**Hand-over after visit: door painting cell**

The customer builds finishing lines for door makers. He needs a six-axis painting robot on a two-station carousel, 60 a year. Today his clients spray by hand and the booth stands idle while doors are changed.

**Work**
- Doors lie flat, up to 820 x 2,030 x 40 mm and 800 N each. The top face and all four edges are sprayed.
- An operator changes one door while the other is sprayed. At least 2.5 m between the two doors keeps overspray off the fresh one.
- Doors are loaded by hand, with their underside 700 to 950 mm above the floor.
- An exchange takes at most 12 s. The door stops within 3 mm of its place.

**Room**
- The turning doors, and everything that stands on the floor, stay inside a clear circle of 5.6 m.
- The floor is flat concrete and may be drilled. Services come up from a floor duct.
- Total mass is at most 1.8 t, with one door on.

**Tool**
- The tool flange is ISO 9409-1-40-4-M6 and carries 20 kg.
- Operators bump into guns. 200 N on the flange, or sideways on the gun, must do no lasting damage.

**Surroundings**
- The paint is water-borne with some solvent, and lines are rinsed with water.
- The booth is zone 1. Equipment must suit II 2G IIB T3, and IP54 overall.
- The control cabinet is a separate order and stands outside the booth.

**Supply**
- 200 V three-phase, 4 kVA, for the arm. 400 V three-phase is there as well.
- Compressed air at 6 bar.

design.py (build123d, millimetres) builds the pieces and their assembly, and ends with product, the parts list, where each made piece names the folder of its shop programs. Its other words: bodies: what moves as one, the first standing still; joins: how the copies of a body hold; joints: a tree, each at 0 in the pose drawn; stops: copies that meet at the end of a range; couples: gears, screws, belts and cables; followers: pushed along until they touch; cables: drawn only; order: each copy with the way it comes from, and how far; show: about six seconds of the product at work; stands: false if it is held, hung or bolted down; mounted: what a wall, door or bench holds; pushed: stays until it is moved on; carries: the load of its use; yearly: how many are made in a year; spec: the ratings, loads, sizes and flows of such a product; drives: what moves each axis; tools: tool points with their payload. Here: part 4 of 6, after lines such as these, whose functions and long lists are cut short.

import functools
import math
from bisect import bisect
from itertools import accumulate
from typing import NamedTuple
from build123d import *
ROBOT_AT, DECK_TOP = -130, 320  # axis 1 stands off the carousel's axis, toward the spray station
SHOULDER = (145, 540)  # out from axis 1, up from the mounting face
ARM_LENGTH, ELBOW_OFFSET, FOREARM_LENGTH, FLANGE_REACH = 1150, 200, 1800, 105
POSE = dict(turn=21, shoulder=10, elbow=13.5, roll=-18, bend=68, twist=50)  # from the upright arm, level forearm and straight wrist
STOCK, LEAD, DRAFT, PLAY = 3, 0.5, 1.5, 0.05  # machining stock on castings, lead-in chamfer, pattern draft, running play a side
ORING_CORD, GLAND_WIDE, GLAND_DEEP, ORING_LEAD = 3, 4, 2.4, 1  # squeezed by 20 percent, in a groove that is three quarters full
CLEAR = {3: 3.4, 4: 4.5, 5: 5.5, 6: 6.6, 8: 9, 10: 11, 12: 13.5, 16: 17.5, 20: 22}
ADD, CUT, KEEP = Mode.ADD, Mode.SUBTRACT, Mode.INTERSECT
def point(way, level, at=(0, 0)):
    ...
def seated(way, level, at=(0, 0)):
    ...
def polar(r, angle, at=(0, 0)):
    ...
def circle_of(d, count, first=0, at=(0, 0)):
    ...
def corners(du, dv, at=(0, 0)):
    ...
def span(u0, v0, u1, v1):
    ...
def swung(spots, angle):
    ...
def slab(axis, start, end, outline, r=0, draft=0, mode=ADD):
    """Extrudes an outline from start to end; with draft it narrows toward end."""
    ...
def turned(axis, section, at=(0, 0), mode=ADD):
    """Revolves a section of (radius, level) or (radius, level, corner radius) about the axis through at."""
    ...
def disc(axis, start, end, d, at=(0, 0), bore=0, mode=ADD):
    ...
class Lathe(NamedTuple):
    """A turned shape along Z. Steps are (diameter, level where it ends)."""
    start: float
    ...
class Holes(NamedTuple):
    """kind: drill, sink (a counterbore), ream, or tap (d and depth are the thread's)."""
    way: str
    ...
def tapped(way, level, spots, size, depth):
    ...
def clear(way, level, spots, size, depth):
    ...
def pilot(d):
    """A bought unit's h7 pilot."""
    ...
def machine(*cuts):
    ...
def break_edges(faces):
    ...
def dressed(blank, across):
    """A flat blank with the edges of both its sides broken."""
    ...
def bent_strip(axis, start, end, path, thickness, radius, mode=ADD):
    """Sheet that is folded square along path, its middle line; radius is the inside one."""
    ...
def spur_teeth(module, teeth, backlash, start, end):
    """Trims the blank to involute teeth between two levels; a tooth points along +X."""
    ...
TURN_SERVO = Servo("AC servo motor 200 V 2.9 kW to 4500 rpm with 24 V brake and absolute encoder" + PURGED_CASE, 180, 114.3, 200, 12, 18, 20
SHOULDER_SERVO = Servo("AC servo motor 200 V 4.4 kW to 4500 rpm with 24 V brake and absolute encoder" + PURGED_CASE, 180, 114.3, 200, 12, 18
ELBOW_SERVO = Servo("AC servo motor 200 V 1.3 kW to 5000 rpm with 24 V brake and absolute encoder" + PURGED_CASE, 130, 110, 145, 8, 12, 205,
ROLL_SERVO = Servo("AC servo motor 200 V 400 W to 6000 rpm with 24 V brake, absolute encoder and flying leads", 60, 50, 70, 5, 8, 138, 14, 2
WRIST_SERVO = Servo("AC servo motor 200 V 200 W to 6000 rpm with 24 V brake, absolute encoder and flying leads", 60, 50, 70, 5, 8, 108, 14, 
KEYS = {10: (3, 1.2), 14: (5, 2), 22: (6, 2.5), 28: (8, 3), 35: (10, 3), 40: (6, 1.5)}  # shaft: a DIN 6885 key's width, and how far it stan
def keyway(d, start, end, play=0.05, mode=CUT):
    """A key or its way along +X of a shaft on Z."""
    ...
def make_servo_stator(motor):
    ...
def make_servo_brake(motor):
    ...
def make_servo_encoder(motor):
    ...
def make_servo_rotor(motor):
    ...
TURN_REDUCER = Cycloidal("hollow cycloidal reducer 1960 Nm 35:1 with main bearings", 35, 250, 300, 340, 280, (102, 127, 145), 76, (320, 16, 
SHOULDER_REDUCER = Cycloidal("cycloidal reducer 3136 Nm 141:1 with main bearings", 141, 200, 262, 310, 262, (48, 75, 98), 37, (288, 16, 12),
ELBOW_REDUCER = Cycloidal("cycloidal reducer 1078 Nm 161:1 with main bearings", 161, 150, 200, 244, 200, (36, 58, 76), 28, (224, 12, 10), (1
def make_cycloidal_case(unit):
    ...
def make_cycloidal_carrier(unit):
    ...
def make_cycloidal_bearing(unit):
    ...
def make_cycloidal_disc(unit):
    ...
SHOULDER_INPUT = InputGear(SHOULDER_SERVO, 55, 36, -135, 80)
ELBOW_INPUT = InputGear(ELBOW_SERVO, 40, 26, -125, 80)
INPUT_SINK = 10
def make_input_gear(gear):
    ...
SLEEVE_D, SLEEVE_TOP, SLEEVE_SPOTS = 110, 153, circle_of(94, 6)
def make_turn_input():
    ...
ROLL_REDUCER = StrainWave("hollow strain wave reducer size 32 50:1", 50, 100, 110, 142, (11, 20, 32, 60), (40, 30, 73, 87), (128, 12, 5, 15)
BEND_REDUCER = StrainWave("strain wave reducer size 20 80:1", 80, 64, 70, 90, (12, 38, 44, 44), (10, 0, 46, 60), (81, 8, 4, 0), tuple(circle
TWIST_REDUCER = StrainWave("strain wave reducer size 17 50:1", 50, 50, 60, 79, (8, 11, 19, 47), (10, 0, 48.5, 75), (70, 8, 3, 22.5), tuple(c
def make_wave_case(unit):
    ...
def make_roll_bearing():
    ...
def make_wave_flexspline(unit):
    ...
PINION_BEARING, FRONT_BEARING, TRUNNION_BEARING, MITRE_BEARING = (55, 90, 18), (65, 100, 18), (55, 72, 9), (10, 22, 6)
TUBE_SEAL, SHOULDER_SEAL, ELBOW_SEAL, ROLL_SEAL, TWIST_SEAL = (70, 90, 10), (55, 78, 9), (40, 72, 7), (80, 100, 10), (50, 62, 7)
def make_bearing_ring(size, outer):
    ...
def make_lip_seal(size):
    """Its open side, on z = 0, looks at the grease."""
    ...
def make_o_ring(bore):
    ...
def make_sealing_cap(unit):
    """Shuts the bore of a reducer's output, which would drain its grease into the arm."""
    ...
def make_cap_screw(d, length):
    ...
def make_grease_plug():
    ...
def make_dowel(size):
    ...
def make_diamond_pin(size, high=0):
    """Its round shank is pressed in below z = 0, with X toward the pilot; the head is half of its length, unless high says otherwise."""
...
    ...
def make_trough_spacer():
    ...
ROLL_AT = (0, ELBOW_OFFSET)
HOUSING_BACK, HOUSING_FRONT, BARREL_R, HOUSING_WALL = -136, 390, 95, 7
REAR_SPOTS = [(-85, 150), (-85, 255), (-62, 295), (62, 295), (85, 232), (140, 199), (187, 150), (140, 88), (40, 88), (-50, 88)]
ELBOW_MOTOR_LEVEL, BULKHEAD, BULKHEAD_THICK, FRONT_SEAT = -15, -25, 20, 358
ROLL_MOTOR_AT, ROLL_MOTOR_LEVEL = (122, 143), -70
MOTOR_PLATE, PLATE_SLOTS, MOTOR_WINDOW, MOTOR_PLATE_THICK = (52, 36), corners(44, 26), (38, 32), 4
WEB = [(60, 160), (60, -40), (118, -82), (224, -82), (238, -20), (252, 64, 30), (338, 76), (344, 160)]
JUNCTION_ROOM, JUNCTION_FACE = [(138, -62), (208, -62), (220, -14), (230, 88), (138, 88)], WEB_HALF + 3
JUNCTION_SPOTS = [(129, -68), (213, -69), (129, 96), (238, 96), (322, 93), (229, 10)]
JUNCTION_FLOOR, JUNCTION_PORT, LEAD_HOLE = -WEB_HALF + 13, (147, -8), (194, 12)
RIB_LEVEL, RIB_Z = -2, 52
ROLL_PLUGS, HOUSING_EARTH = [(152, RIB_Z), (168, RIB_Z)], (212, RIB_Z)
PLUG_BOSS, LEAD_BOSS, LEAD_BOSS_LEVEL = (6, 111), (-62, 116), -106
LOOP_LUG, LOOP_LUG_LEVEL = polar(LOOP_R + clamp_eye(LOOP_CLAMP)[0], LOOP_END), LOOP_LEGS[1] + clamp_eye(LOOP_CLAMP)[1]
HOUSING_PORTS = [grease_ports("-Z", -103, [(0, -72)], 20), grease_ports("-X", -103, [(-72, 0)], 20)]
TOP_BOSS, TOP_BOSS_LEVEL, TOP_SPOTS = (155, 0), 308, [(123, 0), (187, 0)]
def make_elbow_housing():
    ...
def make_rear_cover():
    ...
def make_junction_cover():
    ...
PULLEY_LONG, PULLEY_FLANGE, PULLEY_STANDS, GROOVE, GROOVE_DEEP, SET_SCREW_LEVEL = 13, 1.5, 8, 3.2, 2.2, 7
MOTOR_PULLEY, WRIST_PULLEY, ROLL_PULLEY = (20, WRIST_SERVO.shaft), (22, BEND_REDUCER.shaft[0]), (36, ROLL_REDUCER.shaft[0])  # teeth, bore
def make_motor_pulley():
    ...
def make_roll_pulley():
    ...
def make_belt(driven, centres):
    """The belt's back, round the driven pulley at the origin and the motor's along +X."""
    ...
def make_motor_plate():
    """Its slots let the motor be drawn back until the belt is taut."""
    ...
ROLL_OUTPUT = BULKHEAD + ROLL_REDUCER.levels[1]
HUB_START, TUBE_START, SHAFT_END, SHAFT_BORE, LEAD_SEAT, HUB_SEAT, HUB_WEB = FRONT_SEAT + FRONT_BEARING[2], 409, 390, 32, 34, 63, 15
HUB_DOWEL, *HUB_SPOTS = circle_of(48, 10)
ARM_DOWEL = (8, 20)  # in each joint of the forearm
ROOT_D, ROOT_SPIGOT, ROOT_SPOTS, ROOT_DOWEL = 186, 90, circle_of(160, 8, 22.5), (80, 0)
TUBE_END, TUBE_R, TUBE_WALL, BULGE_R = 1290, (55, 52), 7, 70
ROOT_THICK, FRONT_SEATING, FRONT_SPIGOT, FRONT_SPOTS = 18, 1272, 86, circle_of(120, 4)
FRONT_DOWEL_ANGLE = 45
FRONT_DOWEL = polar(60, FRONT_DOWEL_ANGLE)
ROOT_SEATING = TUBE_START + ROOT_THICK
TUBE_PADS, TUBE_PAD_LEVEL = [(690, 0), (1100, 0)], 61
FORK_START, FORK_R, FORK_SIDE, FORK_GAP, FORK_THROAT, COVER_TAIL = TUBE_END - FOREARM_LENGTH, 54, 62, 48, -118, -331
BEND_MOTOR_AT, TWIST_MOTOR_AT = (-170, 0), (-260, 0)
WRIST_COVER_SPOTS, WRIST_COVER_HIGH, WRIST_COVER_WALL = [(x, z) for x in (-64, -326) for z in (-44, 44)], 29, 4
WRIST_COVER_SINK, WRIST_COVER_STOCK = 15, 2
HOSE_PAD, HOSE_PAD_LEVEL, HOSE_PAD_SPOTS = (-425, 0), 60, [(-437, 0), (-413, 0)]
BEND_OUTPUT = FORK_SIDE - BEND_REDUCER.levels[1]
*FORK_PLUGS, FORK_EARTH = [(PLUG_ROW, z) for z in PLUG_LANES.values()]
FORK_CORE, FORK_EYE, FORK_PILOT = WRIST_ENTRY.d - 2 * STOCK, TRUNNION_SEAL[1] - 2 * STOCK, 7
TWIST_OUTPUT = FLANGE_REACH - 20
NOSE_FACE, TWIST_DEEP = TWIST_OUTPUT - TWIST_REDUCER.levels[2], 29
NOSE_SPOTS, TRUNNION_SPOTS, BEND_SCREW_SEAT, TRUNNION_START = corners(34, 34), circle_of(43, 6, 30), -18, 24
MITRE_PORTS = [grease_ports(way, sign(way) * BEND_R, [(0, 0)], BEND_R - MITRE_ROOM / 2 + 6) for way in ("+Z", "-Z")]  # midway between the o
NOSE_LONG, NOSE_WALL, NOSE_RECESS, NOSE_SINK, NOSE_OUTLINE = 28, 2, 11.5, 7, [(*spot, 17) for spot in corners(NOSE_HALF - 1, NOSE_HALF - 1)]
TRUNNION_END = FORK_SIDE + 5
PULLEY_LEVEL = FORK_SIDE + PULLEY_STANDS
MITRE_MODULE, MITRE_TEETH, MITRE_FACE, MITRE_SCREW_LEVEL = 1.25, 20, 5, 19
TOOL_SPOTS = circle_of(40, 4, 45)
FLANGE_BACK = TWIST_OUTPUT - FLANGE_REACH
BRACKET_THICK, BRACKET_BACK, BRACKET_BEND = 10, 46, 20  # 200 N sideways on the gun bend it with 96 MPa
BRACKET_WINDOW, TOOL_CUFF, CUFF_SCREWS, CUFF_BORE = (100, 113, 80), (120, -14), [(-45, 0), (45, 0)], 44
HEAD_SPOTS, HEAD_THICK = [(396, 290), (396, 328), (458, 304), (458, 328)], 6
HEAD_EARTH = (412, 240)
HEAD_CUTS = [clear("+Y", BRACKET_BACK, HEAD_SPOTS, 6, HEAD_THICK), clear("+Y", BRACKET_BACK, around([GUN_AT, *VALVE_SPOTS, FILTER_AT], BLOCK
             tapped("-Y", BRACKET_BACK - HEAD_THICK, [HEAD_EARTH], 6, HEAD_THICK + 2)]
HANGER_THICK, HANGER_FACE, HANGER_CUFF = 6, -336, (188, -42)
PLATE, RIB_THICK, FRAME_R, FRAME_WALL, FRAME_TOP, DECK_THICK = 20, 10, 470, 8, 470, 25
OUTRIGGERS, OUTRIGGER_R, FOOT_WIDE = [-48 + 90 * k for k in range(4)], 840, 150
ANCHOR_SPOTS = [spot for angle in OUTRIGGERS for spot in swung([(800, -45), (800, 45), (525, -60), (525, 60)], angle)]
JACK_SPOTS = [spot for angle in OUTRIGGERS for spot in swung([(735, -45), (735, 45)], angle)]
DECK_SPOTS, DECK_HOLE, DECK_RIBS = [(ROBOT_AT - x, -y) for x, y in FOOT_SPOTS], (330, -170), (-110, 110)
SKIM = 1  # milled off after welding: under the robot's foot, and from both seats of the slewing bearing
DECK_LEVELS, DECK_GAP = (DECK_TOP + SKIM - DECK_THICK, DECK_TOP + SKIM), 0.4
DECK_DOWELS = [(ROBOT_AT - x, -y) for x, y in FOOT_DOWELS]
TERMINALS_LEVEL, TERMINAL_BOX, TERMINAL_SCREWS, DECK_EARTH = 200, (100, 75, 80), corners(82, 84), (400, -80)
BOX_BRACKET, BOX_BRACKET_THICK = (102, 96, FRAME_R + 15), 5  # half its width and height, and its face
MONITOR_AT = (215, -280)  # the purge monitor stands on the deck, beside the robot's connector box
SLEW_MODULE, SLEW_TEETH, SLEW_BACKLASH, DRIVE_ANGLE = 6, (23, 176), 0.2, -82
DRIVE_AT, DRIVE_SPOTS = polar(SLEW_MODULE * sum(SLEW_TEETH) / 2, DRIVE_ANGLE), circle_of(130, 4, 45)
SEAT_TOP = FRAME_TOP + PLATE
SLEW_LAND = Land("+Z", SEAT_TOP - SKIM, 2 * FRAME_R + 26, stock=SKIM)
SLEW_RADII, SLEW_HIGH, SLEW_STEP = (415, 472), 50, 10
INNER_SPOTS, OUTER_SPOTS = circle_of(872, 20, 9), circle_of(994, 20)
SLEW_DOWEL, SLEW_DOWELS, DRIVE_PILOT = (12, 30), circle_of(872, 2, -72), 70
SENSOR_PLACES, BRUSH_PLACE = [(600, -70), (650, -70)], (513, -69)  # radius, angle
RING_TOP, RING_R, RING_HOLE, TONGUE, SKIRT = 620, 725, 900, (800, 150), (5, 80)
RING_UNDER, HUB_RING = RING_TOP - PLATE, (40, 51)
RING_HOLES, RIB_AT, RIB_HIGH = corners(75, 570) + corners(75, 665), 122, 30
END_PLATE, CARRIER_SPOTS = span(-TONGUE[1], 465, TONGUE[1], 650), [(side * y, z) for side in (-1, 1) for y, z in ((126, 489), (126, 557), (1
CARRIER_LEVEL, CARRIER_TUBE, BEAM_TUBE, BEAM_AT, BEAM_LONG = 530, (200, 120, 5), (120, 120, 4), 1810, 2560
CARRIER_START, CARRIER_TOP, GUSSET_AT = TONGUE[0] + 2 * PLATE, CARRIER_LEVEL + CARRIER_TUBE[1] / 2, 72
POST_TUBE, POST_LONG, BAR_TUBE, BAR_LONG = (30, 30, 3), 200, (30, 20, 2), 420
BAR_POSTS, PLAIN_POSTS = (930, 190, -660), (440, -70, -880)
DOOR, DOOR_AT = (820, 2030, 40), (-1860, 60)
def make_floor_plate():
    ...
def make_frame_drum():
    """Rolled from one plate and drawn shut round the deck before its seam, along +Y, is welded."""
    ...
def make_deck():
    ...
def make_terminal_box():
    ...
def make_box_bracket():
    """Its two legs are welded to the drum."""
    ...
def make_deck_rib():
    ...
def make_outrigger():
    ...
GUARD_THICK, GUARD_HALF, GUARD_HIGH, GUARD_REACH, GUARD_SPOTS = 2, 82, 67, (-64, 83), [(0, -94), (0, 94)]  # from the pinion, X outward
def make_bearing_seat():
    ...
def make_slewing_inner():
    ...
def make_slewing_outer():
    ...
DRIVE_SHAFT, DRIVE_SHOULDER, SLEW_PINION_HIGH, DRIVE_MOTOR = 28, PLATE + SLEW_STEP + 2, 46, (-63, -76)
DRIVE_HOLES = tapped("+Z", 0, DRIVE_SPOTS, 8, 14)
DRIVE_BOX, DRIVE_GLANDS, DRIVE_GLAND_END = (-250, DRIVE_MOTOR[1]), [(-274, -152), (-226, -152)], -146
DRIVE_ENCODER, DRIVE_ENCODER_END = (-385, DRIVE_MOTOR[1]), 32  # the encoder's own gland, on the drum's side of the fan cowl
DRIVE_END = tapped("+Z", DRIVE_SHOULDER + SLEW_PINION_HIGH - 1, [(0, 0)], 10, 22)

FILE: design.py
SLEW_PINION = Lathe(0, [(SLEW_MODULE * (SLEW_TEETH[0] + 2), SLEW_PINION_HIGH)], [(DRIVE_SHAFT, SLEW_PINION_HIGH)])
PINION_CAP = Lathe(0, [(44, 5)], [(CLEAR[10], 5)])


def make_gearmotor():
    with BuildPart() as unit:
        disc("Z", -14, 0, 160)
        disc("Z", 0, 5, pilot(DRIVE_PILOT))
        slab("Z", -130, -14, span(-72, -110, 72, 72), r=14)
        turned("X", [(0, -72), (48, -72), (48, -98), (70, -98), (70, -114), (66, -114), (66, -330), (81, -330), (81, -425, 22), (0, -425)], DRIVE_MOTOR)
        add([Pos(0, *DRIVE_MOTOR) * Rot(angle, 0, 0) * Solid.make_box(200, 3, 16, Plane((-328, -1.5, 62))) for angle in range(0, 360, 15)])
        with Locations(*[point("X", -106, spot) for spot in circle_of(152, 4, 45, DRIVE_MOTOR)]):  # the flange's ears and bolts
            Cylinder(11, 16, rotation=(0, 90, 0))
            Cylinder(6, 28, rotation=(0, 90, 0))
        for x in (-66, 66):  # feet
            slab("X", x - 6, x + 6, span(-126, -130, -100, -14), r=6)
        machine(Holes("+X", 72, [(-118, -118), (-118, -26)], 8, 144))
        slab("Y", DRIVE_MOTOR[0] - 60, DRIVE_MOTOR[0] - 106, corners(54, 48, DRIVE_BOX), r=8)  # terminal box, its lid, screws and glands
        slab("Y", DRIVE_MOTOR[0] - 106, DRIVE_MOTOR[0] - 108, corners(52, 46, DRIVE_BOX), r=6)
        slab("Y", DRIVE_MOTOR[0] - 108, DRIVE_MOTOR[0] - 122, corners(56, 50, DRIVE_BOX), r=10)
        for spot in corners(46, 40, DRIVE_BOX):
            disc("Y", DRIVE_MOTOR[0] - 126, DRIVE_MOTOR[0] - 122, 10, spot)
            slab("Y", DRIVE_MOTOR[0] - 126, DRIVE_MOTOR[0] - 124, corners(5, 0.8, spot), mode=CUT)
        slab("Y", DRIVE_MOTOR[0], DRIVE_ENCODER_END, circle_of(18, 6, 0, DRIVE_ENCODER))
        for spot in DRIVE_GLANDS:
            slab("Z", DRIVE_GLAND_END, DRIVE_BOX[1], circle_of(26, 6, 0, spot))
        grille = [(y, z) for y in range(-48, 49, 12) for z in range(-48, 49, 12) if 14 < math.hypot(y, z) < 54]
        machine(Holes("-X", -425, around([DRIVE_MOTOR], swung(grille, 45)), 9, 8, "sink"), DRIVE_HOLES)
        turned("Z", [(0, 5), (17.5 + PLAY, 5), (17.5 + PLAY, -40), (45, -40), (45, -80), (0, -80)], mode=CUT)
    return unit.part


def make_gearmotor_shaft():
    with BuildPart() as shaft:
        Lathe(-80 + PLAY, [(88, -40 - PLAY), (35, DRIVE_SHOULDER), (DRIVE_SHAFT - 0.02, DRIVE_END.level)]).build()
        keyway(DRIVE_SHAFT, DRIVE_SHOULDER + 4, DRIVE_SHOULDER + 40, 0, ADD)
        machine(DRIVE_END)
    return shaft.part


def make_slew_pinion():
    with BuildPart() as pinion:
        SLEW_PINION.build()
        spur_teeth(SLEW_MODULE, SLEW_TEETH[0], SLEW_BACKLASH, 0, SLEW_PINION_HIGH)
        keyway(DRIVE_SHAFT, 0, SLEW_PINION_HIGH)
    return pinion.part


def make_pinion_cap():
    with BuildPart() as cap:
        PINION_CAP.build()
    return cap.part


def make_pinion_guard():
    """Keeps fingers out of the mesh; it ends 4 mm short of the ring's teeth."""
    (front, back), foot, lid = GUARD_REACH, GUARD_THICK / 2, GUARD_HIGH + GUARD_THICK
    side = [(GUARD_HALF + 22, foot), (GUARD_HALF, foot), (GUARD_HALF, GUARD_HIGH)]
    with BuildPart() as guard:
        bent_strip("X", front, back - 6, [(-y, z) for y, z in side] + side[::-1], GUARD_THICK, 2)
        bent_strip("Y", 6 - GUARD_HALF, GUARD_HALF - 6, [(0, GUARD_HIGH), (back, GUARD_HIGH), (back, 3)], GUARD_THICK, 2)
        disc("Z", 0, lid, SLEW_MODULE * (SLEW_TEETH[1] + 2) + 8, (-math.hypot(*DRIVE_AT), 0), mode=CUT)
        disc("Z", 0, lid, 24, mode=CUT)
        machine(clear("+Z", GUARD_THICK, GUARD_SPOTS, 6, GUARD_THICK))
    return guard.part


SENSOR_REACH, FLAG = (-21, 77), 30


def make_station_sensor():
    with BuildPart() as sensor:
        disc("Z", *SENSOR_REACH, 12)
        slab("Z", 0, 4, circle_of(19.6, 6))
    return sensor.part


BRUSH_REACH = (-40, SLEW_STEP - SKIM)


def make_earth_brush():
    """Its sprung carbon runs on the bare underside of the slewing ring, and so earths ring, carriers and door bars."""
    with BuildPart() as brush:
        disc("Z", BRUSH_REACH[0], 2, 12)
        slab("Z", -PLATE - 4, -PLATE, circle_of(19.6, 6))
        disc("Z", 2, BRUSH_REACH[1], 6)
    return brush.part


def make_station_flag():
    with BuildPart() as flag:
        slab("Z", -FLAG, 0, corners(FLAG / 2, FLAG / 2))
    return flag.part


def ring_edge(inward=0):
    """Half the ring's edge: a tongue's corner, three points of the arc, the other tongue's corner."""
    angle = math.degrees(math.atan2(TONGUE[1], TONGUE[0]) + math.acos(RING_R / math.hypot(*TONGUE)))
    corner = polar(-inward, angle, TONGUE)
    return [corner, polar(RING_R - inward, angle), (0, RING_R - inward), polar(RING_R - inward, 180 - angle), (-corner[0], corner[1])]


def edge_line(edge):
    return [Line(edge[:2]), ThreePointArc(edge[1:4]), Line(edge[3:])]


def ring_blank():
    edge = ring_edge()
    with BuildPart() as blank:
        with BuildSketch(Plane.XY.offset(RING_UNDER)):
            with BuildLine():
                edge_line(edge), edge_line([(-x, -y) for x, y in edge])
                Line(edge[0], (TONGUE[0], -TONGUE[1])), Line(edge[-1], (-TONGUE[0], -TONGUE[1]))
            make_face()
            Circle(RING_HOLE / 2, mode=CUT)
            with Locations(*RING_HOLES):
                Circle(18, mode=CUT)
        extrude(amount=PLATE)
    return blank.part


def make_ring_plate():
    return dressed(ring_blank(), Axis.Z)


def skirt_blank():
    outer, inner = ring_edge(), ring_edge(SKIRT[0])
    with BuildPart() as blank:
        with BuildSketch(Plane.XY.offset(RING_UNDER)):
            with BuildLine():
                edge_line(outer), edge_line(inner), Line(outer[0], inner[0]), Line(outer[-1], inner[-1])
            make_face()
        extrude(amount=SKIRT[1], dir=(0, 0, -1))
    return blank.part


def make_ring_skirt():
    return dressed(skirt_blank(), Axis.Z)


HUB_RING_CUTS = [tapped("-Z", RING_UNDER - HUB_RING[1], OUTER_SPOTS, 12, 25)]


def make_hub_ring():
    """Rolled from flat bar and welded under the ring."""
    middle = math.hypot(*OUTER_SPOTS[0])
    with BuildPart() as ring:
        disc("Z", RING_UNDER - HUB_RING[1], RING_UNDER, 2 * middle + HUB_RING[0], bore=2 * middle - HUB_RING[0])
        machine(*HUB_RING_CUTS)
    return ring.part


def ring_rib_blank():
    with BuildPart() as rib:
        slab("Y", -RIB_THICK / 2, RIB_THICK / 2, [(470, 0), (TONGUE[0], 0), (TONGUE[0], RIB_HIGH), (530, RIB_HIGH), (470, 5)])
    return rib.part


def make_ring_rib():
    return dressed(ring_rib_blank(), Axis.Y)


END_PLATE_CUTS = [tapped("+X", PLATE, CARRIER_SPOTS, 16, PLATE + 4)]


def make_ring_end_plate():
    with BuildPart() as plate:
        slab("X", 0, PLATE, END_PLATE, r=4)
        machine(*END_PLATE_CUTS)
    return plate.part


def make_carrier_flange():
    with BuildPart() as plate:
        slab("X", 0, PLATE, END_PLATE, r=4)
        machine(clear("+X", PLATE, CARRIER_SPOTS, 16, PLATE))
    return plate.part


def box_tube(size, length):
    wide, high, wall = size
    with BuildPart() as tube:
        with BuildSketch():
            RectangleRounded(wide, high, 2 * wall)
            RectangleRounded(wide - 2 * wall, high - 2 * wall, wall, mode=CUT)
        extrude(amount=length)
        break_edges(tube.faces().filter_by(Axis.Z))
    return tube.part


CARRIER_LONG = BEAM_AT - BEAM_TUBE[0] / 2 - CARRIER_START


def make_carrier_arm():
    return box_tube(CARRIER_TUBE, CARRIER_LONG)


def make_carrier_beam():
    return box_tube(BEAM_TUBE, BEAM_LONG)


def make_door_post():
    return box_tube(POST_TUBE, POST_LONG)


def make_door_bar():
    return box_tube(BAR_TUBE, BAR_LONG)


def make_carrier_gusset():
    with BuildPart() as gusset:
        slab("Y", -RIB_THICK / 2, RIB_THICK / 2, [(0, 0), (260, 0), (260, 8), (20, 56), (0, 56)])
    return gusset.part


def make_anchor():
    """The 120 mm of it that lie in the concrete are left off"""
    with BuildPart() as anchor:
        disc("Z", -PLATE, 22, 16)
        disc("Z", 0, 3, 30)
        slab("Z", 3, 16, circle_of(27.7, 6))
    return anchor.part


def make_jack_screw():
    """Levels the frame before it is anchored."""
    with BuildPart() as screw:
        disc("Z", 0, 40, 16)
        slab("Z", 40, 50, circle_of(27.7, 6))
    return screw.part


def make_door():
    wide, long, thick = DOOR
    with BuildPart() as door:
        slab("Z", 0, thick, corners(wide / 2, long / 2))
        slab("X", -wide / 2, wide / 2, span(-long / 2, 13, -long / 2 + 25, 27), mode=CUT)  # groove for the drop seal
    return door.part


# ================================================================ Where the links stand
FLOOR = Location()
BASE = Pos(ROBOT_AT, 0, DECK_TOP) * Rot(0, 0, 180)
TURRET = BASE * Rot(0, 0, POSE["turn"])
ARM = TURRET * Pos(SHOULDER[0], 0, SHOULDER[1]) * Rot(0, POSE["shoulder"], 0)
ELBOW = ARM * Pos(0, 0, ARM_LENGTH) * Rot(0, POSE["elbow"], 0)
FOREARM = ELBOW * Pos(0, 0, ELBOW_OFFSET) * Rot(POSE["roll"], 0, 0)
FORK = FOREARM * Pos(FOREARM_LENGTH, 0, 0)
BEND = FORK * Rot(0, POSE["bend"], 0)
FLANGE = BEND * Pos(FLANGE_REACH, 0, 0) * Rot(POSE["twist"], 0, 0)
STATIONS = [Rot(0, 0, 0), Rot(0, 0, 180)]


def spin(angle):
    return Rot(0, 0, angle)


def meshing(angle, teeth):
    """How far a pinion that stands at angle is turned, to mesh with a wheel that has a tooth along +X."""
    return angle + 180 + 180 / teeth[0] + angle * teeth[1] / teeth[0]


PANEL = BASE * Pos(BOX_BACK, 0, 0)
LEVER = BASE * Pos(*LEVER_AT, LEVER_LEVEL)
RATING = BASE * Pos(0, -BOX_HALF - 3, -STOCK) * Rot(-DRAFT, 0, 0) * seated("-Y", 0, RATING_AT)
RISER_CLAMP, GREASE_ELBOW = BASE * Pos(0, 0, BASE_FLOOR[0]), BASE * seated("-Z", BASE_FLOOR[0], SUMP_PORT) * spin(180)
TURN_CARRIER, TURN_CASE = (link * Pos(0, 0, TURN_OUTPUT) for link in (BASE, TURRET))
TURN_MOTOR = TURRET * Pos(*TURN_MOTOR_AT, TURN_MOTOR_LEVEL) * spin(-90)
TURN_ROTOR = TURN_MOTOR * spin(90 + meshing(TURN_MOTOR_ANGLE, TURN_TEETH))
SHOULDER_CARRIER, SHOULDER_CASE = ARM * seated("+Y", LOWER_HUB.output), TURRET * seated("+Y", LOWER_HUB.output, SHOULDER)
SHOULDER_MOTOR = TURRET * seated("+Y", SHOULDER_MOTOR_LEVEL, SHOULDER) * spin(90)
ELBOW_CARRIER, ELBOW_CASE = ARM * seated("+Y", UPPER_HUB.output, (0, ARM_LENGTH)), ELBOW * seated("+Y", UPPER_HUB.output)
ELBOW_MOTOR = ELBOW * seated("+Y", ELBOW_MOTOR_LEVEL) * spin(180)
ROLL_CASE, ROLL_CUP, ROLL_LINE = ELBOW * seated("-X", ROLL_OUTPUT, ROLL_AT), FOREARM * seated("-X", ROLL_OUTPUT), FOREARM * seated("+X", 0)
ROLL_MOTOR = ELBOW * seated("+X", ROLL_MOTOR_LEVEL, ROLL_MOTOR_AT) * spin(180)
ROLL_WHEEL = ELBOW * seated("-X", ROLL_MOTOR_LEVEL - PULLEY_STANDS, ROLL_AT)
BEND_CASE, BEND_CUP = (link * seated("+Y", BEND_OUTPUT) for link in (FORK, BEND))
BEND_MOTOR = FORK * seated("-Y", FORK_SIDE, BEND_MOTOR_AT) * spin(180)
TWIST_MOTOR = FORK * seated("+Y", -FORK_SIDE, TWIST_MOTOR_AT)

TWIST_CASE, TWIST_CUP = BEND * seated("-X", TWIST_OUTPUT), FLANGE * seated("-X", FLANGE_BACK)
MITRE_LINE, MITRE_WHEEL = BEND * seated("-Y", 0), BEND * seated("+X", 0) * spin(180 / MITRE_TEETH)
TWIST_INPUT = MITRE_WHEEL * seated("-Z", TWIST_OUTPUT)
BELT_MOTORS = [ROLL_MOTOR, BEND_MOTOR, TWIST_MOTOR]
MOTOR_PULLEYS = [motor * seated("+Z", -PULLEY_STANDS - PULLEY_LONG) for motor in BELT_MOTORS]
WRIST_PULLEYS = [FORK * seated("+Y", PULLEY_LEVEL), MITRE_LINE * Pos(0, 0, PULLEY_LEVEL)]
DRIVE = Pos(*DRIVE_AT, FRAME_TOP)
GUARD = DRIVE * Pos(0, 0, PLATE) * spin(DRIVE_ANGLE)
DRIVE_OUTPUT = DRIVE * spin(meshing(DRIVE_ANGLE, SLEW_TEETH))
TERMINALS = seated("+X", BOX_BRACKET[2], (0, TERMINALS_LEVEL))
EARTH_LUGS = {"deck": Pos(*DECK_EARTH, DECK_LEVELS[1]), "base": BASE * Pos(*BASE_EARTH, BASE_EARTH_LEVEL) * spin(180), "turret": TURRET * Pos(*TURRET_EARTH, GUIDE_LEVEL)}
BOND_LUGS = {"arm": ARM * seated("-Y", LOWER_HUB.output - LOWER_HUB.wall, ARM_EARTH) * spin(90), "housing": ELBOW * seated("+Y", RIB_LEVEL, HOUSING_EARTH) * spin(90),
             "fork": FORK * seated("+Y", FORK_SIDE, FORK_EARTH) * spin(180), "head": FLANGE * seated("-Y", BRACKET_BACK - HEAD_THICK, HEAD_EARTH) * spin(180)}
LUGS = EARTH_LUGS | BOND_LUGS
LEAD_PLUGS = [ELBOW * seated("+Y", RIB_LEVEL, spot) * spin(90) for spot in ROLL_PLUGS] + [FORK * seated("+Y", FORK_SIDE, spot) for spot in FORK_PLUGS]
GREASE_PLUGS = [link * seated(ports.way, ports.level, spot) for link, cuts in ((TURRET, TURRET_PORTS), (ELBOW, HOUSING_PORTS), (ARM, [hub.port() for hub in HUBS]), (BEND, MITRE_PORTS)) for ports in cuts for spot in ports.spots]
HUB_COVERS = [ARM * seated("-Y", hub.back, (0, hub.z)) for hub in HUBS]
ARM_SEALS = [ARM * seated("+X", ARM_PORT_LEVEL, ARM_PORT) * spin(180), ELBOW * seated("-Z", WEB[2][1], JUNCTION_PORT)]
LOOP_CLAMPS = [ARM * seated("+X", LOOP_PAD_LEVEL, LOOP_PAD) * spin(180), ELBOW * seated("-Y", LOOP_LUG_LEVEL, LOOP_LUG) * spin(LOOP_END + 180)]
WRIST_PLUG = ELBOW * seated("-X", LEAD_BOSS_LEVEL, PLUG_BOSS)
TURRET_SEAL, ELBOW_LEAD_SEAL, WRIST_SEAL = TURRET * Pos(0, 0, STACK_TOP), ELBOW * seated("-Z", WEB[2][1], LEAD_HOLE), FORK * seated("-X", FORK_START - FORK_PILOT) * spin(180)
LUG_PADS = [TURRET * spin(angle) * seated(way, level, PAD_AT) for angle, way, level in LUG_FACES]
WRIST_COVERS = [FORK * seated("+Y", FORK_SIDE), FORK * seated("-Y", -FORK_SIDE)]
CUFFS = [FORK * seated("+X", HANGER_FACE, HANGER_CUFF), FLANGE * seated("-Z", 0, TOOL_CUFF)]
HOLDERS = [Pos(*DECK_HOLE, DECK_LEVELS[1]), FORK * seated("-X", HANGER_FACE - HANGER_THICK, HANGER_CUFF)]
CLAMPS = [TURRET * Pos(*GUIDE_CLAMP, GUIDE_TRAY) * spin(180), *(ARM * seated("-X", -out, (y - LUG_PITCH / 2, z)) * spin(180) for z, y, out in ARM_LUGS),
          ELBOW * Pos(*TOP_SPOTS[0], TOP_BOSS_LEVEL) * spin(-90), FOREARM * Pos(*TUBE_PADS[1], TUBE_PAD_LEVEL) * spin(90)]
TWIN_CLAMP, WRIST_LEAD_CLAMP = TURRET * Pos(*HARNESS_CLAMP, GUIDE_TRAY) * spin(180), ELBOW * seated("-X", LEAD_BOSS_LEVEL, LEAD_BOSS) * spin(-35)
SHOULDER_TIES = [TURRET * Plane(spot, x_dir=(0, 0, 1), z_dir=way).location for spot, way in (((-196, 130, 335), (0, 1, 0)), ((-40, 243, 335), (1, 0, 0)))]
ELBOW_TIES = [ELBOW * Plane(spot, x_dir=out, z_dir=way).location for spot, out, way in (((196, 14, -122), (1, 0, 0), (0, 0, -1)), ((70, 70, -184), (0, 0, -1), (-1, 0, 0)))]
ARM_DOWELS = [ELBOW_CARRIER * Pos(*ELBOW_REDUCER.dowel_spot()), ROLL_LINE * Pos(*HUB_DOWEL, SHAFT_END), ROLL_LINE * Pos(*ROOT_DOWEL, TUBE_START), ROLL_LINE * Pos(*FRONT_DOWEL, TUBE_END) * spin(FRONT_DOWEL_ANGLE)]
AIR_INLET, AIR_OUTLET = (PANEL * seated("-X", -PLATE_THICK, spot) for spot in (AIR_AT, OUTLET_AT))
MONITOR = Pos(*MONITOR_AT, DECK_LEVELS[1])
# Two on each of motors 1 to 3, the front one first, each swivelled toward its tube
PURGE_ELBOWS = [frame * seated(port.way, port.level, port.spots[0]) * spin(angle) for frame, motor, angles in (
    (TURN_MOTOR, TURN_SERVO, (90, 180)), (SHOULDER_MOTOR, SHOULDER_SERVO, (180, 180)), (ELBOW_MOTOR, ELBOW_SERVO, (180, 180))) for port, angle in zip(motor.ports(), angles)]
BOARD = PANEL * seated("+X", STANDOFF - PLATE_THICK, OUTLET_AT)
POST_PLACES = [[station * Pos(BEAM_AT, y, CARRIER_TOP) for y in BAR_POSTS + PLAIN_POSTS] for station in STATIONS]  # the two carriers are alike


class Screws(NamedTuple):
    body: str
    size: int
    length: int
    places: list


def screwed(body, size, length, frames, way, level, spots):
    """Cap screws whose heads bear at level and look along way."""
    return Screws(body, size, length, [frame * seated(way, level, spot) for frame in (frames if isinstance(frames, list) else [frames]) for spot in spots])


# All are of class 12.9 and, like the set screws, go in with locking compound.
# In aluminium they are tightened as for class 6.8: 18 N m draws an M8 to 12 kN, which presses the T6 casting with 175 MPa under its head.
MIDDLE = [(0, 0)]
SCREWS = {
    "Guard screw": screwed("frame", 6, 12, GUARD, "+Z", GUARD_THICK, GUARD_SPOTS),
    "Terminal box screw": screwed("frame", 5, 10, TERMINALS, "+Z", 4, TERMINAL_SCREWS),
    "Deck holder screw": screwed("frame", 5, 12, HOLDERS[0], "+Z", 4, HOLDER_SCREWS),
    "Monitor screw": screwed("frame", 5, 12, MONITOR, "+Z", 4, MONITOR_SCREWS),
    "Hanger holder screw": screwed("forearm", 5, 10, HOLDERS[1], "+Z", 4, HOLDER_SCREWS),
    "Earth screw": screwed("", 6, 10, list(LUGS.values()), "+Z", LUG_THICK, MIDDLE),
    "Gearmotor screw": screwed("frame", 8, 30, DRIVE, "+Z", PLATE, DRIVE_SPOTS),
    "Pinion cap screw": screwed("carousel pinion", 10, 25, DRIVE_OUTPUT, "+Z", DRIVE_SHOULDER + SLEW_PINION_HIGH + 5, MIDDLE),
    "Inner ring screw": screwed("frame", 12, 65, FLOOR, "+Z", SLEW_LAND.level + SLEW_HIGH, INNER_SPOTS),
    "Outer ring screw": screwed("carousel", 12, 55, FLOOR, "-Z", SLEW_LAND.level + SLEW_STEP + 13, OUTER_SPOTS),
    "Loading carrier screw": screwed("carousel", 16, 40, STATIONS[0], "+X", CARRIER_START, CARRIER_SPOTS),
    "Spraying carrier screw": screwed("carousel", 16, 40, STATIONS[1], "+X", CARRIER_START, CARRIER_SPOTS),
    "Foot screw": screwed("frame", 20, 50, BASE, "+Z", FOOT_HIGH - 2, FOOT_SPOTS),
    "Lever screw": screwed("frame", 12, 35, LEVER, "+Z", LEVER_THICK + 5, MIDDLE),
    "Connector plate screw": screwed("frame", 5, 12, PANEL, "-X", -PLATE_THICK, PLATE_SPOTS),
    "Plug screw": screwed("frame", 4, 8, PANEL, "-X", -PLATE_THICK - 4, PLATE_CUTS[0].spots),
    "Board screw": screwed("frame", 3, 8, BOARD, "+Z", BOARD_THICK, BOARD_SCREWS),
    "Riser clamp screw": screwed("frame", 6, 16, RISER_CLAMP, "-Z", RISER_FLANGE[0], RISER_SCREWS),
    "Turn output screw": screwed("frame", 16, 45, BASE, "-Z", BASE_FLOOR[0], TURN_REDUCER.output_spots()),
    "Turn case screw": screwed("turret", 12, 45, TURN_CASE, "-Z", TURN_REDUCER.levels[0], TURRET_SCREWS),
    "Turn wheel screw": screwed("turn wheel", 6, 22, TURRET, "+Z", GEAR_LEVELS[0] + WHEEL_WEB, SLEEVE_SPOTS),
    "Turn pinion screw": screwed("turn rotor", 8, 40, TURN_ROTOR, "-Z", PINION_SCREW_SEAT, MIDDLE),
    "Turn motor screw": screwed("turret", 12, 35, TURN_MOTOR, "+Z", TURN_SERVO.flange, TURN_SERVO.spots()),
    "Lug pad screw": screwed("turret", 5, 16, LUG_PADS, "+Z", PAD_THICK, PAD_SCREWS),
    "Guide screw": screwed("turret", 8, 16, TURRET, "+Z", GUIDE_LEVEL + GUIDE_THICK, GUIDE_SPOTS),
    "Harness clamp screw": screwed("turret", 6, 40, TWIN_CLAMP, "+Z", TWIN_HIGH, TWIN_SCREWS),
    "Shoulder case screw": screwed("turret", 12, 45, SHOULDER_CASE, "-Z", SHOULDER_REDUCER.levels[0], SHOULDER_REDUCER.case_spots()),
    "Shoulder gear screw": screwed("shoulder rotor", 8, SHOULDER_INPUT.screw, SHOULDER_MOTOR, "-Z", SHOULDER_INPUT.tip + INPUT_SINK, MIDDLE),
    "Shoulder motor screw": screwed("turret", 12, 40, SHOULDER_MOTOR, "+Z", SHOULDER_SERVO.flange, SHOULDER_SERVO.spots()),
    "Shoulder output screw": screwed("lower arm", 16, 45, SHOULDER_CARRIER, "-Z", -LOWER_HUB.wall, SHOULDER_REDUCER.output_spots()),
    "Shoulder cover screw": screwed("lower arm", 6, 14, HUB_COVERS[0], "+Z", COVER_THICK, LOWER_HUB.cover_spots()),
    "Elbow output screw": screwed("lower arm", 12, 40, ELBOW_CARRIER, "-Z", -UPPER_HUB.wall, ELBOW_REDUCER.output_spots()),
    "Elbow cover screw": screwed("lower arm", 6, 14, HUB_COVERS[1], "+Z", COVER_THICK, BARE_SPOTS),
    "Trough screw": screwed("lower arm", 6, 30, HUB_COVERS[1], "+Z", TROUGH_LEVELS[1] + TROUGH_WALL, TROUGH_SPOTS),
    "Loop clamp screw": screwed("", 6, 12, LOOP_CLAMPS, "+Z", 3, MIDDLE),
    "Elbow case screw": screwed("elbow housing", 10, 40, ELBOW_CASE, "-Z", ELBOW_REDUCER.levels[0], ELBOW_REDUCER.case_spots()),
    "Elbow gear screw": screwed("elbow rotor", 8, ELBOW_INPUT.screw, ELBOW_MOTOR, "-Z", ELBOW_INPUT.tip + INPUT_SINK, MIDDLE),
    "Elbow motor screw": screwed("elbow housing", 8, 25, ELBOW_MOTOR, "+Z", ELBOW_SERVO.flange, ELBOW_SERVO.spots()),
    "Lead clamp screw": screwed("elbow housing", 6, 12, WRIST_LEAD_CLAMP, "+Z", 3, MIDDLE),
    "Junction cover screw": screwed("elbow housing", 5, 12, ELBOW, "+Y", JUNCTION_FACE + COVER_THICK, JUNCTION_SPOTS),
    "Rear cover screw": screwed("elbow housing", 5, 12, ELBOW, "-X", HOUSING_BACK - COVER_THICK, REAR_SPOTS),
    "Roll case screw": screwed("elbow housing", 5, 22, ROLL_CASE, "+Z", ROLL_REDUCER.levels[2], ROLL_REDUCER.case_spots()),
    "Roll output screw": screwed("forearm", 5, 18, ROLL_CUP, "-Z", -10, ROLL_REDUCER.output_spots),
    "Roll motor screw": screwed("elbow housing", 5, 10, ROLL_MOTOR, "-Z", -MOTOR_PLATE_THICK, ROLL_SERVO.spots()),
    "Roll plate screw": screwed("elbow housing", 4, 12, ROLL_MOTOR, "-Z", -MOTOR_PLATE_THICK, PLATE_SLOTS),
    "Roll flange screw": screwed("forearm", 8, 30, ROLL_LINE, "+Z", SHAFT_END + HUB_WEB, HUB_SPOTS),
    "Root screw": screwed("forearm", 8, 35, FOREARM, "+X", ROOT_SEATING, ROOT_SPOTS),
    "Fork screw": screwed("forearm", 8, 40, FOREARM, "-X", FRONT_SEATING, FRONT_SPOTS),
    "Bend motor screw": screwed("forearm", 5, 10, BEND_MOTOR, "-Z", -MOTOR_PLATE_THICK, WRIST_SERVO.spots()),
    "Bend plate screw": screwed("forearm", 4, 12, BEND_MOTOR, "-Z", -MOTOR_PLATE_THICK, PLATE_SLOTS),
    "Twist motor screw": screwed("forearm", 5, 10, TWIST_MOTOR, "-Z", -MOTOR_PLATE_THICK, WRIST_SERVO.spots()),
    "Twist plate screw": screwed("forearm", 4, 12, TWIST_MOTOR, "-Z", -MOTOR_PLATE_THICK, PLATE_SLOTS),
    "Bend case screw": screwed("forearm", 4, 16, BEND_CASE, "+Z", BEND_REDUCER.levels[2], BEND_REDUCER.case_spots()),
    "Bend output screw": screwed("bend housing", BEND_REDUCER.output_screw, 50, BEND, "-Y", BEND_SCREW_SEAT, BEND_REDUCER.output_spots),
    "Trunnion screw": screwed("bend housing", 4, 25, MITRE_LINE, "+Z", TRUNNION_END - 4.5, TRUNNION_SPOTS),
    "Twist case screw": screwed("bend housing", 3, 16, TWIST_CASE, "-Z", TWIST_REDUCER.levels[1], TWIST_REDUCER.case_spots()),
    "Nose cap screw": screwed("bend housing", 4, 30, BEND, "+X", NOSE_FACE + NOSE_LONG - NOSE_SINK, NOSE_SPOTS),
    "Tool flange screw": screwed("flange", 5, 20, FLANGE, "+X", -5.5, TWIST_REDUCER.output_spots),
    "Left cover screw": screwed("forearm", 4, 25, WRIST_COVERS[0], "+Z", WRIST_COVER_HIGH - WRIST_COVER_SINK, WRIST_COVER_SPOTS),
    "Right cover screw": screwed("forearm", 4, 25, WRIST_COVERS[1], "+Z", WRIST_COVER_HIGH - WRIST_COVER_SINK, WRIST_COVER_SPOTS),
    "Hanger screw": screwed("forearm", 6, 16, FORK, "+Z", HOSE_PAD_LEVEL + HANGER_THICK, HOSE_PAD_SPOTS),
    "Hanger cuff screw": screwed("forearm", 5, 10, CUFFS[0], "+Z", 4, CUFF_SCREWS),
    "Tool screw": screwed("flange", 6, 20, FLANGE, "+X", BRACKET_THICK, TOOL_SPOTS),
    "Tool cuff screw": screwed("flange", 5, 12, CUFFS[1], "+Z", 4, CUFF_SCREWS),
    "Head screw": screwed("flange", 6, 16, FLANGE, "-Y", BRACKET_BACK - HEAD_THICK, HEAD_SPOTS),
    "Valve screw": screwed("flange", 5, 14, FLANGE, "-Y", BRACKET_BACK - HEAD_THICK, HEAD_CUTS[1].spots),
    "Guide clamp screw": screwed("turret", 6, 8, CLAMPS[0], "+Z", 3, MIDDLE),
    "Clamp screw": screwed("", 6, 12, CLAMPS[1:], "+Z", 3, MIDDLE),
}
CLAMP_BODIES = ["turret", "lower arm", "lower arm", "elbow housing", "forearm"]
LUG_BODIES = dict(zip(LUGS, ["frame", "frame", "turret", "lower arm", "elbow housing", "forearm", "flange"]))
# Set screws, each on its shaft's key: the hub, the shaft's diameter, the level in the hub
SET_SCREW_LONG = 4
SET_SCREWS = [hub * seated("+X", d / 2 + KEYS[d][1] + SET_SCREW_LONG, (0, level)) for hub, d, level in (
    *((hub, MOTOR_PULLEY[1], SET_SCREW_LEVEL) for hub in MOTOR_PULLEYS), *((hub, WRIST_PULLEY[1], SET_SCREW_LEVEL) for hub in WRIST_PULLEYS),
    (ROLL_WHEEL, ROLL_PULLEY[1], SET_SCREW_LEVEL), (MITRE_LINE, MITRE_BEARING[0], MITRE_SCREW_LEVEL), (MITRE_WHEEL, MITRE_BEARING[0], MITRE_SCREW_LEVEL))]


def placed(places, piece):
    return [place * piece for place in places]


def screws(name):
    _, size, length, places = SCREWS[name]
    return placed(places, make_cap_screw(size, length))


def lifted(place, levels, piece):
    return [place * Pos(0, 0, level) * piece for level in levels]


def dowels(places, size):
    """Each stands half in either piece."""
    return placed([place * Pos(0, 0, -size[1] / 2) for place in places], make_dowel(size))


def disc_places(carrier, unit):
    """The two cycloid discs run half a turn apart."""
    return [carrier * Pos(0, 0, level) * spin(angle) for level, angle in zip(unit.discs(), (0, 180))]


if __name__ == "__main__":
    wrist_motors = [BEND_MOTOR, TWIST_MOTOR]
    roll_offset = [a - b for a, b in zip(ROLL_MOTOR_AT, ROLL_AT)]
    assembly = Compound(children=[
        make_floor_plate(),  # Floor plate
        make_frame_drum(),  # Frame drum
        make_deck(),  # Deck
        *placed([Pos(0, y, 0) for y in DECK_RIBS], make_deck_rib()),  # Deck rib
        *placed([spin(angle) for angle in OUTRIGGERS], make_outrigger()),  # Outrigger
        make_bearing_seat(),  # Bearing seat
        make_box_bracket(),  # Box bracket
        *placed([Pos(*spot) for spot in JACK_SPOTS], make_jack_screw()),  # Jack screw
        *dowels([Pos(*spot, SLEW_LAND.level) for spot in SLEW_DOWELS], SLEW_DOWEL),  # Slew dowel
        *placed([Pos(*spot, PLATE) for spot in ANCHOR_SPOTS], make_anchor()),  # Anchor
        DRIVE * make_gearmotor(),  # Gearmotor
        DRIVE_OUTPUT * make_gearmotor_shaft(),  # Gearmotor shaft
        DRIVE_OUTPUT * Pos(0, 0, DRIVE_SHOULDER) * make_slew_pinion(),  # Slew pinion
        DRIVE_OUTPUT * Pos(0, 0, DRIVE_SHOULDER + SLEW_PINION_HIGH) * make_pinion_cap(),  # Pinion cap
        GUARD * make_pinion_guard(),  # Pinion guard
        *placed([Pos(*polar(*place), SEAT_TOP) for place in SENSOR_PLACES], make_station_sensor()),  # Station sensor

        Pos(*polar(*BRUSH_PLACE), SEAT_TOP) * make_earth_brush(),  # Earth brush
        TERMINALS * make_terminal_box(),  # Terminal box
        Pos(0, 0, SLEW_LAND.level) * make_slewing_inner(),  # Slewing inner ring
        Pos(0, 0, SLEW_LAND.level) * make_slewing_outer(),  # Slewing gear ring
        make_ring_plate(),  # Ring plate
        make_hub_ring(),  # Hub ring
        *placed(STATIONS, make_ring_skirt()),  # Ring skirt
        *placed([station * Pos(0, y, RING_TOP) for station in STATIONS for y in (-RIB_AT, RIB_AT)], make_ring_rib()),  # Ring rib
        *placed([station * Pos(TONGUE[0], 0, 0) for station in STATIONS], make_ring_end_plate()),  # Ring end plate
        *placed([station * Pos(*polar(*place), RING_UNDER) for station, place in zip(STATIONS, SENSOR_PLACES)], make_station_flag()),  # Station flag
        *placed([station * Pos(TONGUE[0] + PLATE, 0, 0) for station in STATIONS], make_carrier_flange()),  # Carrier flange
        *placed([station * seated("+X", CARRIER_START, (0, CARRIER_LEVEL)) for station in STATIONS], make_carrier_arm()),  # Carrier arm
        *placed([station * Pos(CARRIER_START, y, CARRIER_TOP) for station in STATIONS for y in (-GUSSET_AT, GUSSET_AT)], make_carrier_gusset()),  # Carrier gusset
        *placed([station * seated("+Y", -BEAM_LONG / 2, (BEAM_AT, CARRIER_LEVEL)) for station in STATIONS], make_carrier_beam()),  # Carrier beam
        *placed([place for row in POST_PLACES for place in row], make_door_post()),  # Door post
        *placed([place * seated("+X", -BAR_LONG / 2, (0, POST_LONG + BAR_TUBE[1] / 2)) for row in POST_PLACES for place in row[:len(BAR_POSTS)]], make_door_bar()),  # Door bar
        Pos(*DOOR_AT, CARRIER_TOP + POST_LONG + BAR_TUBE[1]) * make_door(),  # Door
        BASE * make_base(),  # Base
        BASE * Pos(0, 0, BASE_FLOOR[0]) * make_cable_tube(),  # Cable tube
        RISER_CLAMP * make_riser_clamp(),  # Riser clamp
        GREASE_ELBOW * make_grease_elbow(),  # Grease elbow
        *placed(HOLDERS, make_conduit_holder()),  # Conduit holder
        *dowels([Pos(*spot, DECK_TOP) for spot in DECK_DOWELS], FOOT_DOWEL),  # Foot dowel
        *placed([TURN_CARRIER * Pos(*TURN_REDUCER.dowel_spot()), SHOULDER_CARRIER * Pos(*SHOULDER_REDUCER.dowel_spot())], make_diamond_pin(TURN_REDUCER.dowel)),  # Reducer dowel
        *placed(ARM_DOWELS, make_diamond_pin(ARM_DOWEL)),  # Arm dowel
        TURN_CARRIER * Pos(0, 0, ORING_CORD / 2 - GLAND_DEEP) * make_o_ring(SEAT_GLAND.d - ORING_CORD),  # Base O ring
        *placed(EARTH_LUGS.values(), make_ring_lug(EARTH_WIRE)),  # Earth lug
        *placed(BOND_LUGS.values(), make_ring_lug(BOND_WIRE)),  # Bond lug
        LEVER * make_stop_lever(),  # Stop lever
        LEVER * make_lever_bush(),  # Lever bush
        PANEL * make_connector_plate(),  # Connector plate
        PANEL * Pos(-PLATE_THICK, *POWER_PLUG.at) * make_base_plug(POWER_PLUG),  # Power plug
        PANEL * Pos(-PLATE_THICK, *SIGNAL_PLUG.at) * make_base_plug(SIGNAL_PLUG),  # Signal plug
        PANEL * Pos(-PLATE_THICK, *BATTERY_AT) * make_battery_holder(),  # Battery holder
        AIR_INLET * make_air_inlet(),  # Air inlet
        PANEL * seated("-X", -PLATE_THICK, GREASE_AT) * make_grease_inlet(),  # Grease inlet
        RATING * make_rating_plate(),  # Rating plate
        AIR_OUTLET * make_air_outlet(),  # Air outlet
        MONITOR * make_purge_monitor(),  # Purge monitor
        *placed(PURGE_ELBOWS, make_purge_elbow()),  # Purge elbow
        *placed([PANEL * seated("+X", 0, spot) for spot in BULKHEAD_SPOTS], make_bulkhead_nut()),  # Bulkhead nut
        *placed([BOARD * Pos(*spot, -STANDOFF) for spot in BOARD_SCREWS], make_standoff()),  # Standoff
        BOARD * make_backup_board(),  # Backup board
        TURN_CASE * make_cycloidal_case(TURN_REDUCER),  # Turn reducer case
        TURN_CARRIER * make_cycloidal_carrier(TURN_REDUCER),  # Turn reducer carrier
        *lifted(TURN_CASE, TURN_REDUCER.races(), make_cycloidal_bearing(TURN_REDUCER)),  # Turn main bearing
        *placed(disc_places(TURN_CARRIER, TURN_REDUCER), make_cycloidal_disc(TURN_REDUCER)),  # Turn cycloid disc
        TURN_CASE * make_turn_input(),  # Turn reducer input
        TURN_CASE * Pos(0, 0, TURN_REDUCER.ring_level()) * make_o_ring(TURN_REDUCER.ring_bore()),  # Turn O ring
        TURRET * Pos(0, 0, GEAR_LEVELS[0]) * make_turn_wheel(),  # Turn wheel
        TURRET * make_turret(),  # Turret
        TURRET * make_harness_stack(),  # Harness stack
        TURRET * Pos(0, 0, CHAMBER_TOP) * make_lip_seal(TUBE_SEAL),  # Tube seal
        TURN_MOTOR * make_servo_stator(TURN_SERVO),  # Turn motor stator
        TURN_MOTOR * make_servo_brake(TURN_SERVO),  # Turn motor brake
        TURN_MOTOR * make_servo_encoder(TURN_SERVO),  # Turn motor encoder
        TURN_ROTOR * make_servo_rotor(TURN_SERVO),  # Turn motor rotor
        TURN_ROTOR * make_turn_pinion(),  # Turn pinion
        TURN_ROTOR * Pos(0, 0, PINION_SEAT) * make_bearing_ring(PINION_BEARING, False),  # Pinion bearing inner
        TURN_ROTOR * Pos(0, 0, PINION_SEAT) * make_bearing_ring(PINION_BEARING, True),  # Pinion bearing outer
        *placed(LUG_PADS, make_lug_pad()),  # Lug pad
        TURRET * make_harness_guide(),  # Harness guide
        TURRET_SEAL * make_entry_seal(TURRET_ENTRY),  # Turret cable seal
        TWIN_CLAMP * make_harness_clamp(),  # Harness clamp
        *placed(CLAMPS, make_cable_clamp(CONDUIT)),  # Cable clamp
        *placed(GREASE_PLUGS, make_grease_plug()),  # Grease plug
        SHOULDER_CASE * make_cycloidal_case(SHOULDER_REDUCER),  # Shoulder reducer case
        SHOULDER_CARRIER * make_cycloidal_carrier(SHOULDER_REDUCER),  # Shoulder reducer carrier
        *lifted(SHOULDER_CASE, SHOULDER_REDUCER.races(), make_cycloidal_bearing(SHOULDER_REDUCER)),  # Shoulder main bearing
        *placed(disc_places(SHOULDER_CARRIER, SHOULDER_REDUCER), make_cycloidal_disc(SHOULDER_REDUCER)),  # Shoulder cycloid disc
        SHOULDER_MOTOR * make_input_gear(SHOULDER_INPUT),  # Shoulder input gear
        SHOULDER_CASE * Pos(0, 0, SHOULDER_REDUCER.ring_level()) * make_o_ring(SHOULDER_REDUCER.ring_bore()),  # Shoulder O ring
        SHOULDER_CARRIER * Pos(0, 0, LEAD) * make_sealing_cap(SHOULDER_REDUCER),  # Shoulder sealing cap
        SHOULDER_MOTOR * Pos(0, 0, -29) * make_lip_seal(SHOULDER_SEAL),  # Shoulder seal
        SHOULDER_MOTOR * make_servo_stator(SHOULDER_SERVO),  # Shoulder motor stator
        SHOULDER_MOTOR * make_servo_brake(SHOULDER_SERVO),  # Shoulder motor brake
        SHOULDER_MOTOR * make_servo_encoder(SHOULDER_SERVO),  # Shoulder motor encoder
        SHOULDER_MOTOR * make_servo_rotor(SHOULDER_SERVO),  # Shoulder motor rotor
        ARM * make_lower_arm(),  # Lower arm
        *placed([ARM * seated("+Y", y - PLUG_SUNK, (0, z)) for z, y in CORE_HOLES], make_core_plug()),  # Core plug
        HUB_COVERS[0] * make_shoulder_cover(),  # Shoulder cover
        HUB_COVERS[1] * make_elbow_cover(),  # Elbow cover
        HUB_COVERS[0] * make_grommet(),  # Grommet
        *placed([cover * Pos(0, -hub.unit.grease_way) for cover, hub in zip(HUB_COVERS, HUBS)], make_access_cap()),  # Access cap
        *placed([ARM * seated("+Y", hub.output + ORING_CORD / 2 - GLAND_DEEP, hub.port_gland().at) for hub in HUBS], make_o_ring(PORT_RING)),  # Port O ring
        HUB_COVERS[1] * make_trough_side(),  # Trough side
        HUB_COVERS[1] * make_trough_floor(),  # Trough floor
        HUB_COVERS[1] * make_trough_roof(),  # Trough roof
        *placed([HUB_COVERS[1] * Pos(*spot) for spot in TROUGH_SPOTS], make_trough_spacer()),  # Trough spacer
        *placed(LOOP_CLAMPS, make_cable_clamp(LOOP_CLAMP)),  # Loop clamp
        WRIST_PLUG * make_wrist_plug(),  # Wrist plug
        *placed(ARM_SEALS, make_entry_seal(LOOP_ENTRY)),  # Arm cable seal
        ELBOW_LEAD_SEAL * make_entry_seal(ELBOW_ENTRY),  # Elbow cable seal
        WRIST_SEAL * make_entry_seal(WRIST_ENTRY),  # Wrist cable seal
        WRIST_LEAD_CLAMP * make_cable_clamp(LEAD_CLAMP),  # Lead clamp
        *placed(LEAD_PLUGS, make_lead_plug()),  # Lead plug
        *placed(SHOULDER_TIES, make_cable_tie(SHOULDER_BUNDLE)),  # Shoulder lead tie
        *placed(ELBOW_TIES, make_cable_tie(ELBOW_BUNDLE)),  # Elbow lead tie
        ELBOW_CASE * make_cycloidal_case(ELBOW_REDUCER),  # Elbow reducer case
        ELBOW_CARRIER * make_cycloidal_carrier(ELBOW_REDUCER),  # Elbow reducer carrier
        *lifted(ELBOW_CASE, ELBOW_REDUCER.races(), make_cycloidal_bearing(ELBOW_REDUCER)),  # Elbow main bearing
        *placed(disc_places(ELBOW_CARRIER, ELBOW_REDUCER), make_cycloidal_disc(ELBOW_REDUCER)),  # Elbow cycloid disc
        ELBOW_MOTOR * make_input_gear(ELBOW_INPUT),  # Elbow input gear
        ELBOW_CASE * Pos(0, 0, ELBOW_REDUCER.ring_level()) * make_o_ring(ELBOW_REDUCER.ring_bore()),  # Elbow O ring
        ELBOW_CARRIER * Pos(0, 0, LEAD) * make_sealing_cap(ELBOW_REDUCER),  # Elbow sealing cap
        ELBOW_MOTOR * Pos(0, 0, -25) * make_lip_seal(ELBOW_SEAL),  # Elbow seal
        ELBOW_MOTOR * make_servo_stator(ELBOW_SERVO),  # Elbow motor stator
        ELBOW_MOTOR * make_servo_brake(ELBOW_SERVO),  # Elbow motor brake
        ELBOW_MOTOR * make_servo_encoder(ELBOW_SERVO),  # Elbow motor encoder
        ELBOW_MOTOR * make_servo_rotor(ELBOW_SERVO),  # Elbow motor rotor
        ELBOW * make_elbow_housing(),  # Elbow housing
        ELBOW * Pos(HOUSING_BACK, 0, 0) * make_rear_cover(),  # Rear cover
        ELBOW * Pos(0, JUNCTION_FACE, 0) * make_junction_cover(),  # Junction cover
        ROLL_MOTOR * make_servo_stator(ROLL_SERVO),  # Roll motor stator
        ROLL_MOTOR * make_servo_brake(ROLL_SERVO),  # Roll motor brake
        ROLL_MOTOR * make_servo_encoder(ROLL_SERVO),  # Roll motor encoder
        ROLL_MOTOR * make_servo_rotor(ROLL_SERVO),  # Roll motor rotor
        *placed([motor * seated("-Z", 0) for motor in BELT_MOTORS], make_motor_plate()),  # Motor plate
        *placed(MOTOR_PULLEYS, make_motor_pulley()),  # Motor pulley
        ROLL_WHEEL * make_roll_pulley(),  # Roll pulley
        ROLL_WHEEL * spin(-math.degrees(math.atan2(roll_offset[1], roll_offset[0]))) * make_belt(ROLL_PULLEY, math.hypot(*roll_offset)),  # Roll belt
        ROLL_CASE * make_wave_case(ROLL_REDUCER),  # Roll reducer case
        ROLL_CASE * make_roll_bearing(),  # Roll output bearing
        ROLL_CUP * make_wave_flexspline(ROLL_REDUCER),  # Roll flexspline
